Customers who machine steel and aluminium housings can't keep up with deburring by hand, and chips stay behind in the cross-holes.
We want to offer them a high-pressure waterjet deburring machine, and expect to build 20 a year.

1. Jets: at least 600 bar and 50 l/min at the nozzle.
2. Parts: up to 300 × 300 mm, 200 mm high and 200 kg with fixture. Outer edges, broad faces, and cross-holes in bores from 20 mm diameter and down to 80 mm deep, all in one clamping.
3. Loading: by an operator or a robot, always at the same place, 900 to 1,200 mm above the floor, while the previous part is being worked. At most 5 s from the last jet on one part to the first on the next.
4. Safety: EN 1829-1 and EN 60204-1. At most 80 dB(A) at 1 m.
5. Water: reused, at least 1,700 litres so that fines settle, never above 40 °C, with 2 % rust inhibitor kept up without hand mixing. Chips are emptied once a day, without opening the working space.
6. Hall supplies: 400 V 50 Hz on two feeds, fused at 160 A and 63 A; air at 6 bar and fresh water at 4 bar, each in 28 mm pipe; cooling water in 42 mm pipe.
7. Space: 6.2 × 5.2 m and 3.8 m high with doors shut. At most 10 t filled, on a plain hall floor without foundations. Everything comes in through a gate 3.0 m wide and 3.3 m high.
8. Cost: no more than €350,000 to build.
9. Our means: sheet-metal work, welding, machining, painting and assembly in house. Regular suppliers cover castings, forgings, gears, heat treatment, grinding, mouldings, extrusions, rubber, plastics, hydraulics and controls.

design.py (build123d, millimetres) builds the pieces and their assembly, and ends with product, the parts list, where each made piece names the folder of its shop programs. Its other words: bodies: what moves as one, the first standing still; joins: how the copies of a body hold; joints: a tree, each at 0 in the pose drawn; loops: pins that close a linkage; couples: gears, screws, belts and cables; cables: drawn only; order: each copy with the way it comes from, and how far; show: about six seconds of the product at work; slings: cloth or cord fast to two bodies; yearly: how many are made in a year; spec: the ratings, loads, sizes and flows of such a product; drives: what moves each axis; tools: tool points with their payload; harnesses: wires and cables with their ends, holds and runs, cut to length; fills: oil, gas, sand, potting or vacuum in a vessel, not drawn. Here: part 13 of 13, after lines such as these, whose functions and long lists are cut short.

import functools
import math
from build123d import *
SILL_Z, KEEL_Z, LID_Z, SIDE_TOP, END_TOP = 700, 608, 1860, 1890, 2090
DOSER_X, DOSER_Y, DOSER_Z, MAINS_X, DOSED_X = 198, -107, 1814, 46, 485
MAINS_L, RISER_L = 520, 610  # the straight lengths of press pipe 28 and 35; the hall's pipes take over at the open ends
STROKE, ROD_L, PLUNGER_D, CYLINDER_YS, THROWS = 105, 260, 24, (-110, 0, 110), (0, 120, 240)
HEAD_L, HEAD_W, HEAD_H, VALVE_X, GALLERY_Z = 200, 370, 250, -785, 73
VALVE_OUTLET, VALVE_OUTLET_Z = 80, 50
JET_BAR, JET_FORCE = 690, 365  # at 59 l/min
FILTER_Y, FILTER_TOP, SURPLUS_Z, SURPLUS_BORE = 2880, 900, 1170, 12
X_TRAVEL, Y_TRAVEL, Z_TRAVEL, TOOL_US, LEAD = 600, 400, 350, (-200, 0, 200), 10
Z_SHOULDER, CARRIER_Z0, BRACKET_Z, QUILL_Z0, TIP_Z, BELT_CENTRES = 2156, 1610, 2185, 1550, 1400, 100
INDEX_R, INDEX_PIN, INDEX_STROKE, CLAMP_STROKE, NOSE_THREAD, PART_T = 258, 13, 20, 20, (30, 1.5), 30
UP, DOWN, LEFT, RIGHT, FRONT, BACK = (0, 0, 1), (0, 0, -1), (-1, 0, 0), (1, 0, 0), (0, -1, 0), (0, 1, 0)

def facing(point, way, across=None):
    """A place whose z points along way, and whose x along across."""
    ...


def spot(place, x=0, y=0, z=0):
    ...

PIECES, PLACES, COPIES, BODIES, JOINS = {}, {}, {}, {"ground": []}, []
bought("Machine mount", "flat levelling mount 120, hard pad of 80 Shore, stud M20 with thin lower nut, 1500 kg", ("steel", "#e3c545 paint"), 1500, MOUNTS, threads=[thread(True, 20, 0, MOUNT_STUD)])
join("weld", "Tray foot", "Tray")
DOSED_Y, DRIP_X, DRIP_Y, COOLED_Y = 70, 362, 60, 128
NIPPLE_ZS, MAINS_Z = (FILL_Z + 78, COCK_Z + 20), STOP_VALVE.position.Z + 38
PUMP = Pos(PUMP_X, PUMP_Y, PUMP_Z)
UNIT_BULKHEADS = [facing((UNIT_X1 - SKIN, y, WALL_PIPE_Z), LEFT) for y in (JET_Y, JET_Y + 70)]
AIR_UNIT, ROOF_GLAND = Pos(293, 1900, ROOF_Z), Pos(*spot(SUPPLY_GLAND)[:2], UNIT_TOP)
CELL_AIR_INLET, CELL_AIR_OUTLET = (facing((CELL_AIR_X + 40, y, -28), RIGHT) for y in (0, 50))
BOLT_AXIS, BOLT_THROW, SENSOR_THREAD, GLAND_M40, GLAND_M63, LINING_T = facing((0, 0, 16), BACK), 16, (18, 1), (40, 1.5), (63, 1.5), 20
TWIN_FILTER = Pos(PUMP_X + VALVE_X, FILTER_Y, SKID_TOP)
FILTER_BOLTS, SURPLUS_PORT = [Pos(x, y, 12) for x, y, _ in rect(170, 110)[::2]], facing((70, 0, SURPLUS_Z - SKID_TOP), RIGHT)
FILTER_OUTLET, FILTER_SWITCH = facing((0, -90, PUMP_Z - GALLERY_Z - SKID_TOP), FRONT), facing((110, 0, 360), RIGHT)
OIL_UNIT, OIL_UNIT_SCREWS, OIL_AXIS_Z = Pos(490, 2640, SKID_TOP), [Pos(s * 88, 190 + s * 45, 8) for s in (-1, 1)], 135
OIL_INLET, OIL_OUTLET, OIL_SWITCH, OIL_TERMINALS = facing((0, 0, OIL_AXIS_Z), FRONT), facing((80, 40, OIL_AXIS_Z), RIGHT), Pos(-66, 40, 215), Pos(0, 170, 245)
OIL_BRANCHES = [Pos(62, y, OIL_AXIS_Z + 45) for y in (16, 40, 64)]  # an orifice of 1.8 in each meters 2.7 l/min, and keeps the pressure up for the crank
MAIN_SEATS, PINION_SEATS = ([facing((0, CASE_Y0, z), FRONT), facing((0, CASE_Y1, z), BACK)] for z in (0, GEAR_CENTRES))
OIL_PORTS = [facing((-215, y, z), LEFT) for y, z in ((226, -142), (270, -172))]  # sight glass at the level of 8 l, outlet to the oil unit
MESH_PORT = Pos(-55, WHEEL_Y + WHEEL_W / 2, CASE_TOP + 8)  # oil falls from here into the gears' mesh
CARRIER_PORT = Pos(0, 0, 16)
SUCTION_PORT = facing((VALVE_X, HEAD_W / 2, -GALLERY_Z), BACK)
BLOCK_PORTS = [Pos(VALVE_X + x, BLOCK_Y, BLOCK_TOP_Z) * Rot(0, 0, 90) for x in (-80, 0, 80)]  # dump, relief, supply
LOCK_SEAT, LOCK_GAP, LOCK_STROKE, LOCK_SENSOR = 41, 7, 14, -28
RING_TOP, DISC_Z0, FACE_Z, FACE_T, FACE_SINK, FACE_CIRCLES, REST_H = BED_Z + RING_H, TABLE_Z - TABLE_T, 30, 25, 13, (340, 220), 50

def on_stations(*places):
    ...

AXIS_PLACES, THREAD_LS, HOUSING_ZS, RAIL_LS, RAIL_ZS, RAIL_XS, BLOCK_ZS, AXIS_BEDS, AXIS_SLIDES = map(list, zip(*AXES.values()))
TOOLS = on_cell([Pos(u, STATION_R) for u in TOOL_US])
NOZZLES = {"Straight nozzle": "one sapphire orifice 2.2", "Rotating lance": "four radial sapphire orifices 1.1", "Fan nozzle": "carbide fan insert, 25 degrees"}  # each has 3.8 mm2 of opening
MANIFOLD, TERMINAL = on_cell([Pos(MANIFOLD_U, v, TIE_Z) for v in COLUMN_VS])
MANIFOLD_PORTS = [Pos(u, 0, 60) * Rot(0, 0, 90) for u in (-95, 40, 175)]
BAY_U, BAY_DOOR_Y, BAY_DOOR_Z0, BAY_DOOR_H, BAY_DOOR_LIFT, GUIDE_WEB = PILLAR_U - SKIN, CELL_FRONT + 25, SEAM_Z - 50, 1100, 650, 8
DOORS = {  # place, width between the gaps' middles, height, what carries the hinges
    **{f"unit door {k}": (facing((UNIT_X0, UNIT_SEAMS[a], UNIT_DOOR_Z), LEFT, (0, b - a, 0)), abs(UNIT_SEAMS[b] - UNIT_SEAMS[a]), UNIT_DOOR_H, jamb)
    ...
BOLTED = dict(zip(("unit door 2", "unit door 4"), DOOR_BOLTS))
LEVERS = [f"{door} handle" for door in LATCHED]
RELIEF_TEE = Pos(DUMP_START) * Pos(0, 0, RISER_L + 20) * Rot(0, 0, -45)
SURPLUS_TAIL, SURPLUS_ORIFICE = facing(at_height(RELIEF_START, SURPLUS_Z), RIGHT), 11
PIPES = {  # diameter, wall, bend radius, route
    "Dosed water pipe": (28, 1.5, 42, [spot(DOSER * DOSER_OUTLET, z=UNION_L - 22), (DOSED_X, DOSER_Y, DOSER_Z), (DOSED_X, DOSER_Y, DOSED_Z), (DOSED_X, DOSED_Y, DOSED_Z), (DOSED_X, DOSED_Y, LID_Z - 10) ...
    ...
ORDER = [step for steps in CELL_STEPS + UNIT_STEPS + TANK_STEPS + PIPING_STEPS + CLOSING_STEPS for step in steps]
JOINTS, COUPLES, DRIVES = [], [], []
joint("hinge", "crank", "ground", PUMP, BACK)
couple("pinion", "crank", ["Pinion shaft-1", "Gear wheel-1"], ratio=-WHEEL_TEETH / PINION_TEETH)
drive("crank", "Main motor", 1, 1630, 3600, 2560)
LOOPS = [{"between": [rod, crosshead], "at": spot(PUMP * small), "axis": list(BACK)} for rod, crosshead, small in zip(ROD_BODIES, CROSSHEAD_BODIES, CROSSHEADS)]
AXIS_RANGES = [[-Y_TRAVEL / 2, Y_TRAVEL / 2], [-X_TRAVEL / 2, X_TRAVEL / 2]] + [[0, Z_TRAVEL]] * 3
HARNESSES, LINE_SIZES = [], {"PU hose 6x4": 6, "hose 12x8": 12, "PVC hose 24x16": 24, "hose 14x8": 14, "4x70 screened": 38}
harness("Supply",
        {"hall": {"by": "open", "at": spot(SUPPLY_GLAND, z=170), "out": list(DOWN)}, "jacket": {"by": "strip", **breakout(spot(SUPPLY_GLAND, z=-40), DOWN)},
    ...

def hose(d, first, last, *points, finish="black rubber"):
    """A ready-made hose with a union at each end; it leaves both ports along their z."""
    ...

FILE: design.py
PUMP_HOSES = [  # they let the pump set move on its buffers; with their unions undone, the head draws off for new packings and plungers
    hose(42, PLACES["Riser pipe"][2] * Pos(0, 0, RISER_L), TWIN_FILTER * Pos(0, 0, FILTER_TOP), [300, 2310, 1770], [200, 2750, 1590]),  # feed, bore 32
    hose(42, facing(PIPES["Bypass pipe"][3][-1], DOWN), RELIEF_TEE * Pos(0, 0, 45), [420, 2230, 1850], [175, 2385, 1700]),  # bypass, bore 32
    hose(35, TWIN_FILTER * FILTER_OUTLET, PUMP * SUCTION_PORT, spot(PUMP * SUCTION_PORT * Pos(0, 40, 240))),  # suction, bore 25
    hose(24, TWIN_FILTER * SURPLUS_PORT, SURPLUS_TAIL * Pos(0, 0, 70), [430, 2803, SURPLUS_Z], [507, 2617, SURPLUS_Z], [430, 2432, SURPLUS_Z]),  # surplus, bore 16
    hose(22, PUMP * BLOCK_PORTS[2] * Pos(0, 0, 45), UNIT_BULKHEADS[0] * Pos(0, 0, 30), [345, 2340, 1060], [700, 2320, 1150]),  # delivery, wire spiral for 1000 bar, bore 12
    hose(24, facing(PIPES["Air main"][3][-1], DOWN), AIR_UNIT * CELL_AIR_INLET, [680, 2800, 1830], [820, 2200, 1990], [650, 1920, 2060], finish="yellow plastic"),  # air for the cell, bore 16
    hose(24, AIR_UNIT * CELL_AIR_OUTLET, UNIT_BULKHEADS[1] * Pos(0, 0, 30), [620, 2060, 1950], [680, 2380, 1500], [920, 2430, 1160], finish="yellow plastic"),
    hose(20, PUMP * OIL_PORTS[1], OIL_UNIT * OIL_INLET, [560, 2450, 490]),  # oil from the sump, bore 13
    hose(14, OIL_UNIT * OIL_OUTLET, PLACES["Oil nozzle"][0] * Pos(0, 0, 32), [700, 2740, 510], [860, 2790, 490], [950, 2690, 550]),  # oil to the crank, bore 8
    hose(10, OIL_UNIT * OIL_BRANCHES[0], PUMP * MAIN_SEATS[0] * CARRIER_PORT, [590, 2480, 860], [680, 2000, 860], [765, 1830, 740], [860, 1772, 650]),  # to the front main bearing, bore 6
    hose(10, OIL_UNIT * OIL_BRANCHES[1], PUMP * PINION_SEATS[0] * CARRIER_PORT, [600, 2490, 900], [700, 2030, 900], [755, 1860, 880], [860, 1772, 860]),  # to the front pinion bearing
    hose(10, OIL_UNIT * OIL_BRANCHES[2], PUMP * MESH_PORT, [630, 2620, 960], [810, 2455, 1090])]  # onto the gears, which throw it to both rear bearings

product = {
    "name": "High-pressure waterjet deburring plant",
    "yearly": 20,
    "pieces": PIECES,
    "bodies": BODIES,
    "joins": JOINS,
    "joints": JOINTS,
    "loops": LOOPS,
    "couples": COUPLES,
    "slings": [["Roof bellows-1", "ground", "gantry"]],
    "drives": DRIVES,
    "fills": [{"in": "Tank front shell-1", "of": "water", "litres": 2000}, {"in": "Crankcase-1", "of": "mineral oil", "litres": 8}],
    "tools": [{"on": f"Face plate-{k}", "at": spot(place, z=FACE_Z + FACE_T), "payload_kg": 250} for k, place in enumerate(on_stations(), 1)]
    + [{"on": f"{name}-1", "at": spot(tool, z=TIP_Z), "payload_kg": 2} for name, tool in zip(NOZZLES, TOOLS)],
    # Supply A, from the hall: 400 V, 160 A, 4G95, to the main switch in the unit's switch box, and from there
    #   through the inverter to the main motor (4G70 screened, with the thermistors' pair);
    #   through a C16 breaker and five starters to both tank pumps, barrel pump, lift pump and oil unit (each 4G1.5);
    #   through the same breaker to 24 V, 10 A, for controller, safety relay, both fans (2 x 0.75), pilot lamp (2 x 0.5) and the air pilots of fill and dump valve (3 x 0.34).
    #   Inputs: both level sensors and the pressure sensor (4 x 0.34 screened), start button and key switch (2 x 0.5), the lift tank's floats and the oil switch (4 x 0.34), and the
    #   feed pressure switch (3 x 0.34). The main motor runs only with oil pressure, feed pressure and water on the clean side, and while the lift tank isn't full.
    #   The unit's emergency stop and its four door interlocks (4 x 0.34) go to the safety relay, which takes the torque off the inverter and drops all five starters;
    #   the dump valve opens by its spring, and empties the line as far as the jet valves. Tank (6 mm2) and unit frame (16 mm2) each have an earth stud.
    # Supply B, from the hall: 400 V, 63 A, 4G16, to the main switch in the cell's cabinet, and from there
    #   through the servo drive to the swivel motor (6 x 0.75), seven axis motors with their brakes (8 x 0.5) and three lance motors (6 x 0.5), all screened;
    #   through a C16 breaker and a starter to the mist extractor (4G1.5);
    #   through the same breaker to 24 V, 10 A, for controller, CNC and brakes (4 x 0.75), operator panel and valve terminal (4 x 0.5), fan (2 x 0.75) and safety relay.
    #   The emergency stop (4 x 0.34) and the guard locks of service door and bay door (each 6 x 0.34) go to the safety relay, which stops all servo motors on a ramp and then takes
    #   their torque off; the brakes close by their springs. It frees the bay door only while the index pin is home, and the service door only when the line is dumped and all axes stand;
    #   nothing starts until both bolts that it needs are shot. The cell's frame has an earth stud (16 mm2), and each cabinet door a strap (6 mm2).
    #   Two of the relay's outputs (4 x 0.34) trip the unit's safety relay, so that the pump stops and dumps; a bus pair (2 x 0.34 screened) joins the two controllers.
    # Air, 6 bar, from the hall's main: the unit's pilots work fill and dump valve, the cell's terminal the bay door, three jet valves, two swing clamps and the
    #   index pin (all 6 x 4), whose switch (4 x 0.25) it reads. Without air the door and the jets are shut, the parts clamped and the table locked.
    "harnesses": HARNESSES,
    "cables": PUMP_HOSES,
    "order": ORDER,
    "show": [
        {"move": {"index pin": INDEX_STROKE, "gantry": -Y_TRAVEL / 2, "stop lever": 90}, "seconds": 0.5},
        {"move": {"swivel": 180, "crank": 360}, "seconds": 1.7},
        {"move": {"index pin": 0, "bay door lock": LOCK_STROKE, "carrier": -100, "gantry": 100, "slide 1": 285, "work table": 90, "crank": 720}, "seconds": 0.6},
        {"move": {"carrier": -220, "gantry": -100, "load table": 90, "bay door": 250, "spindle 1": 720, "crank": 1080}, "seconds": 0.5},
        {"move": {"carrier": 0, "slide 1": 0, "bay door": BAY_DOOR_LIFT, "clamp 1": 90, "crank": 1440}, "seconds": 0.8},
        {"move": {"slide 2": 340, "spindle 2": 1440, "crank": 1800}, "seconds": 0.7},
        {"move": {"slide 2": 0, "spindle 2": 2880, "clamp 1": 0, "crank": 2160}, "seconds": 0.7},
        {"move": {"carrier": 250, "gantry": 0, "slide 3": 280, "spindle 3": 720, "bay door": 0, "crank": 2520}, "seconds": 1.3},
        {"move": {"carrier": 0, "slide 3": 0, "work table": 0, "load table": 0, "crank": 2880, "service door lock": LOCK_STROKE,
                  **dict.fromkeys(LEVERS[:3], 90), **{f"{door} bolt": BOLT_THROW for door in BOLTED}}, "seconds": 0.6},
        {"move": dict.fromkeys(list(DOORS)[:5], 95), "seconds": 1}],
    "spec": {
        "grams": 8400000,
        "size": [5480, 4570, 3390],
        "volts": 400,
        "watts": 88000,
        "mates": [["Sensor socket-1", "G1/2 port"], ["Pump head-1", "G1 port"], ["Valve block-1", "G1/2 port"], ["Pinion shaft-1", "keyed shaft 55"], ["Swivel pinion-1", "keyed hub 32"],
                  ["Crossbar-1", "slot I8"], ["Control strip-1", "22 hole"], ["Y rail pad-1", "rail bed 25"], ["Y screw pad-1", "BK 20 base"], ["Nut housing-1", "nut housing 25"],
                  ["Motor plate-1", "servo 80 input"], ["Spindle bracket-1", "servo 60 input"], ["Quill-1", "housing seat 6005"]],
        "work": [{"drive": "crank", "by": "motor", "out": "crosshead 1", "travel": STROKE, "newtons": 31200, "rated": 1630000},
                 *({"drive": slide, "by": "motor", "out": slide, "travel": high - low, "newtons": JET_FORCE, "rated": 1350} for slide, (low, high) in zip(AXIS_SLIDES, AXIS_RANGES))],
        "loads": [{"on": "Face plate-1", "newtons": 2450, "way": list(DOWN)}, {"on": "Straight nozzle-1", "newtons": JET_FORCE, "way": list(UP)},
                  *({"in": f"{name}-1", "bar": JET_BAR} for name in ("Pump head", "Valve block", "Jet pipe", "Manifold", "Spindle shaft"))],
        "flows": [{"of": "water", "bar": 4, "in": [MAINS_X, DOSER_Y, MAINS_Z + MAINS_L - 10], "out": [DOSED_X, DOSED_Y, LID_Z], "open": {"stop lever": 90}, "shut": {"stop lever": 0}, "bore": 18},
                  {"of": "water", "bar": JET_BAR, "in": spot(PUMP, VALVE_X, 0, GALLERY_Z), "out": spot(PUMP * BLOCK_PORTS[2], z=35), "bore": 10},  # the pump's hose joins this to the next
                  {"of": "water", "bar": JET_BAR, "in": spot(UNIT_BULKHEADS[0], z=20), "out": spot(MANIFOLD * MANIFOLD_PORTS[0], VALVE_OUTLET, 0, VALVE_OUTLET_Z - 8), "bore": 10}]},
}
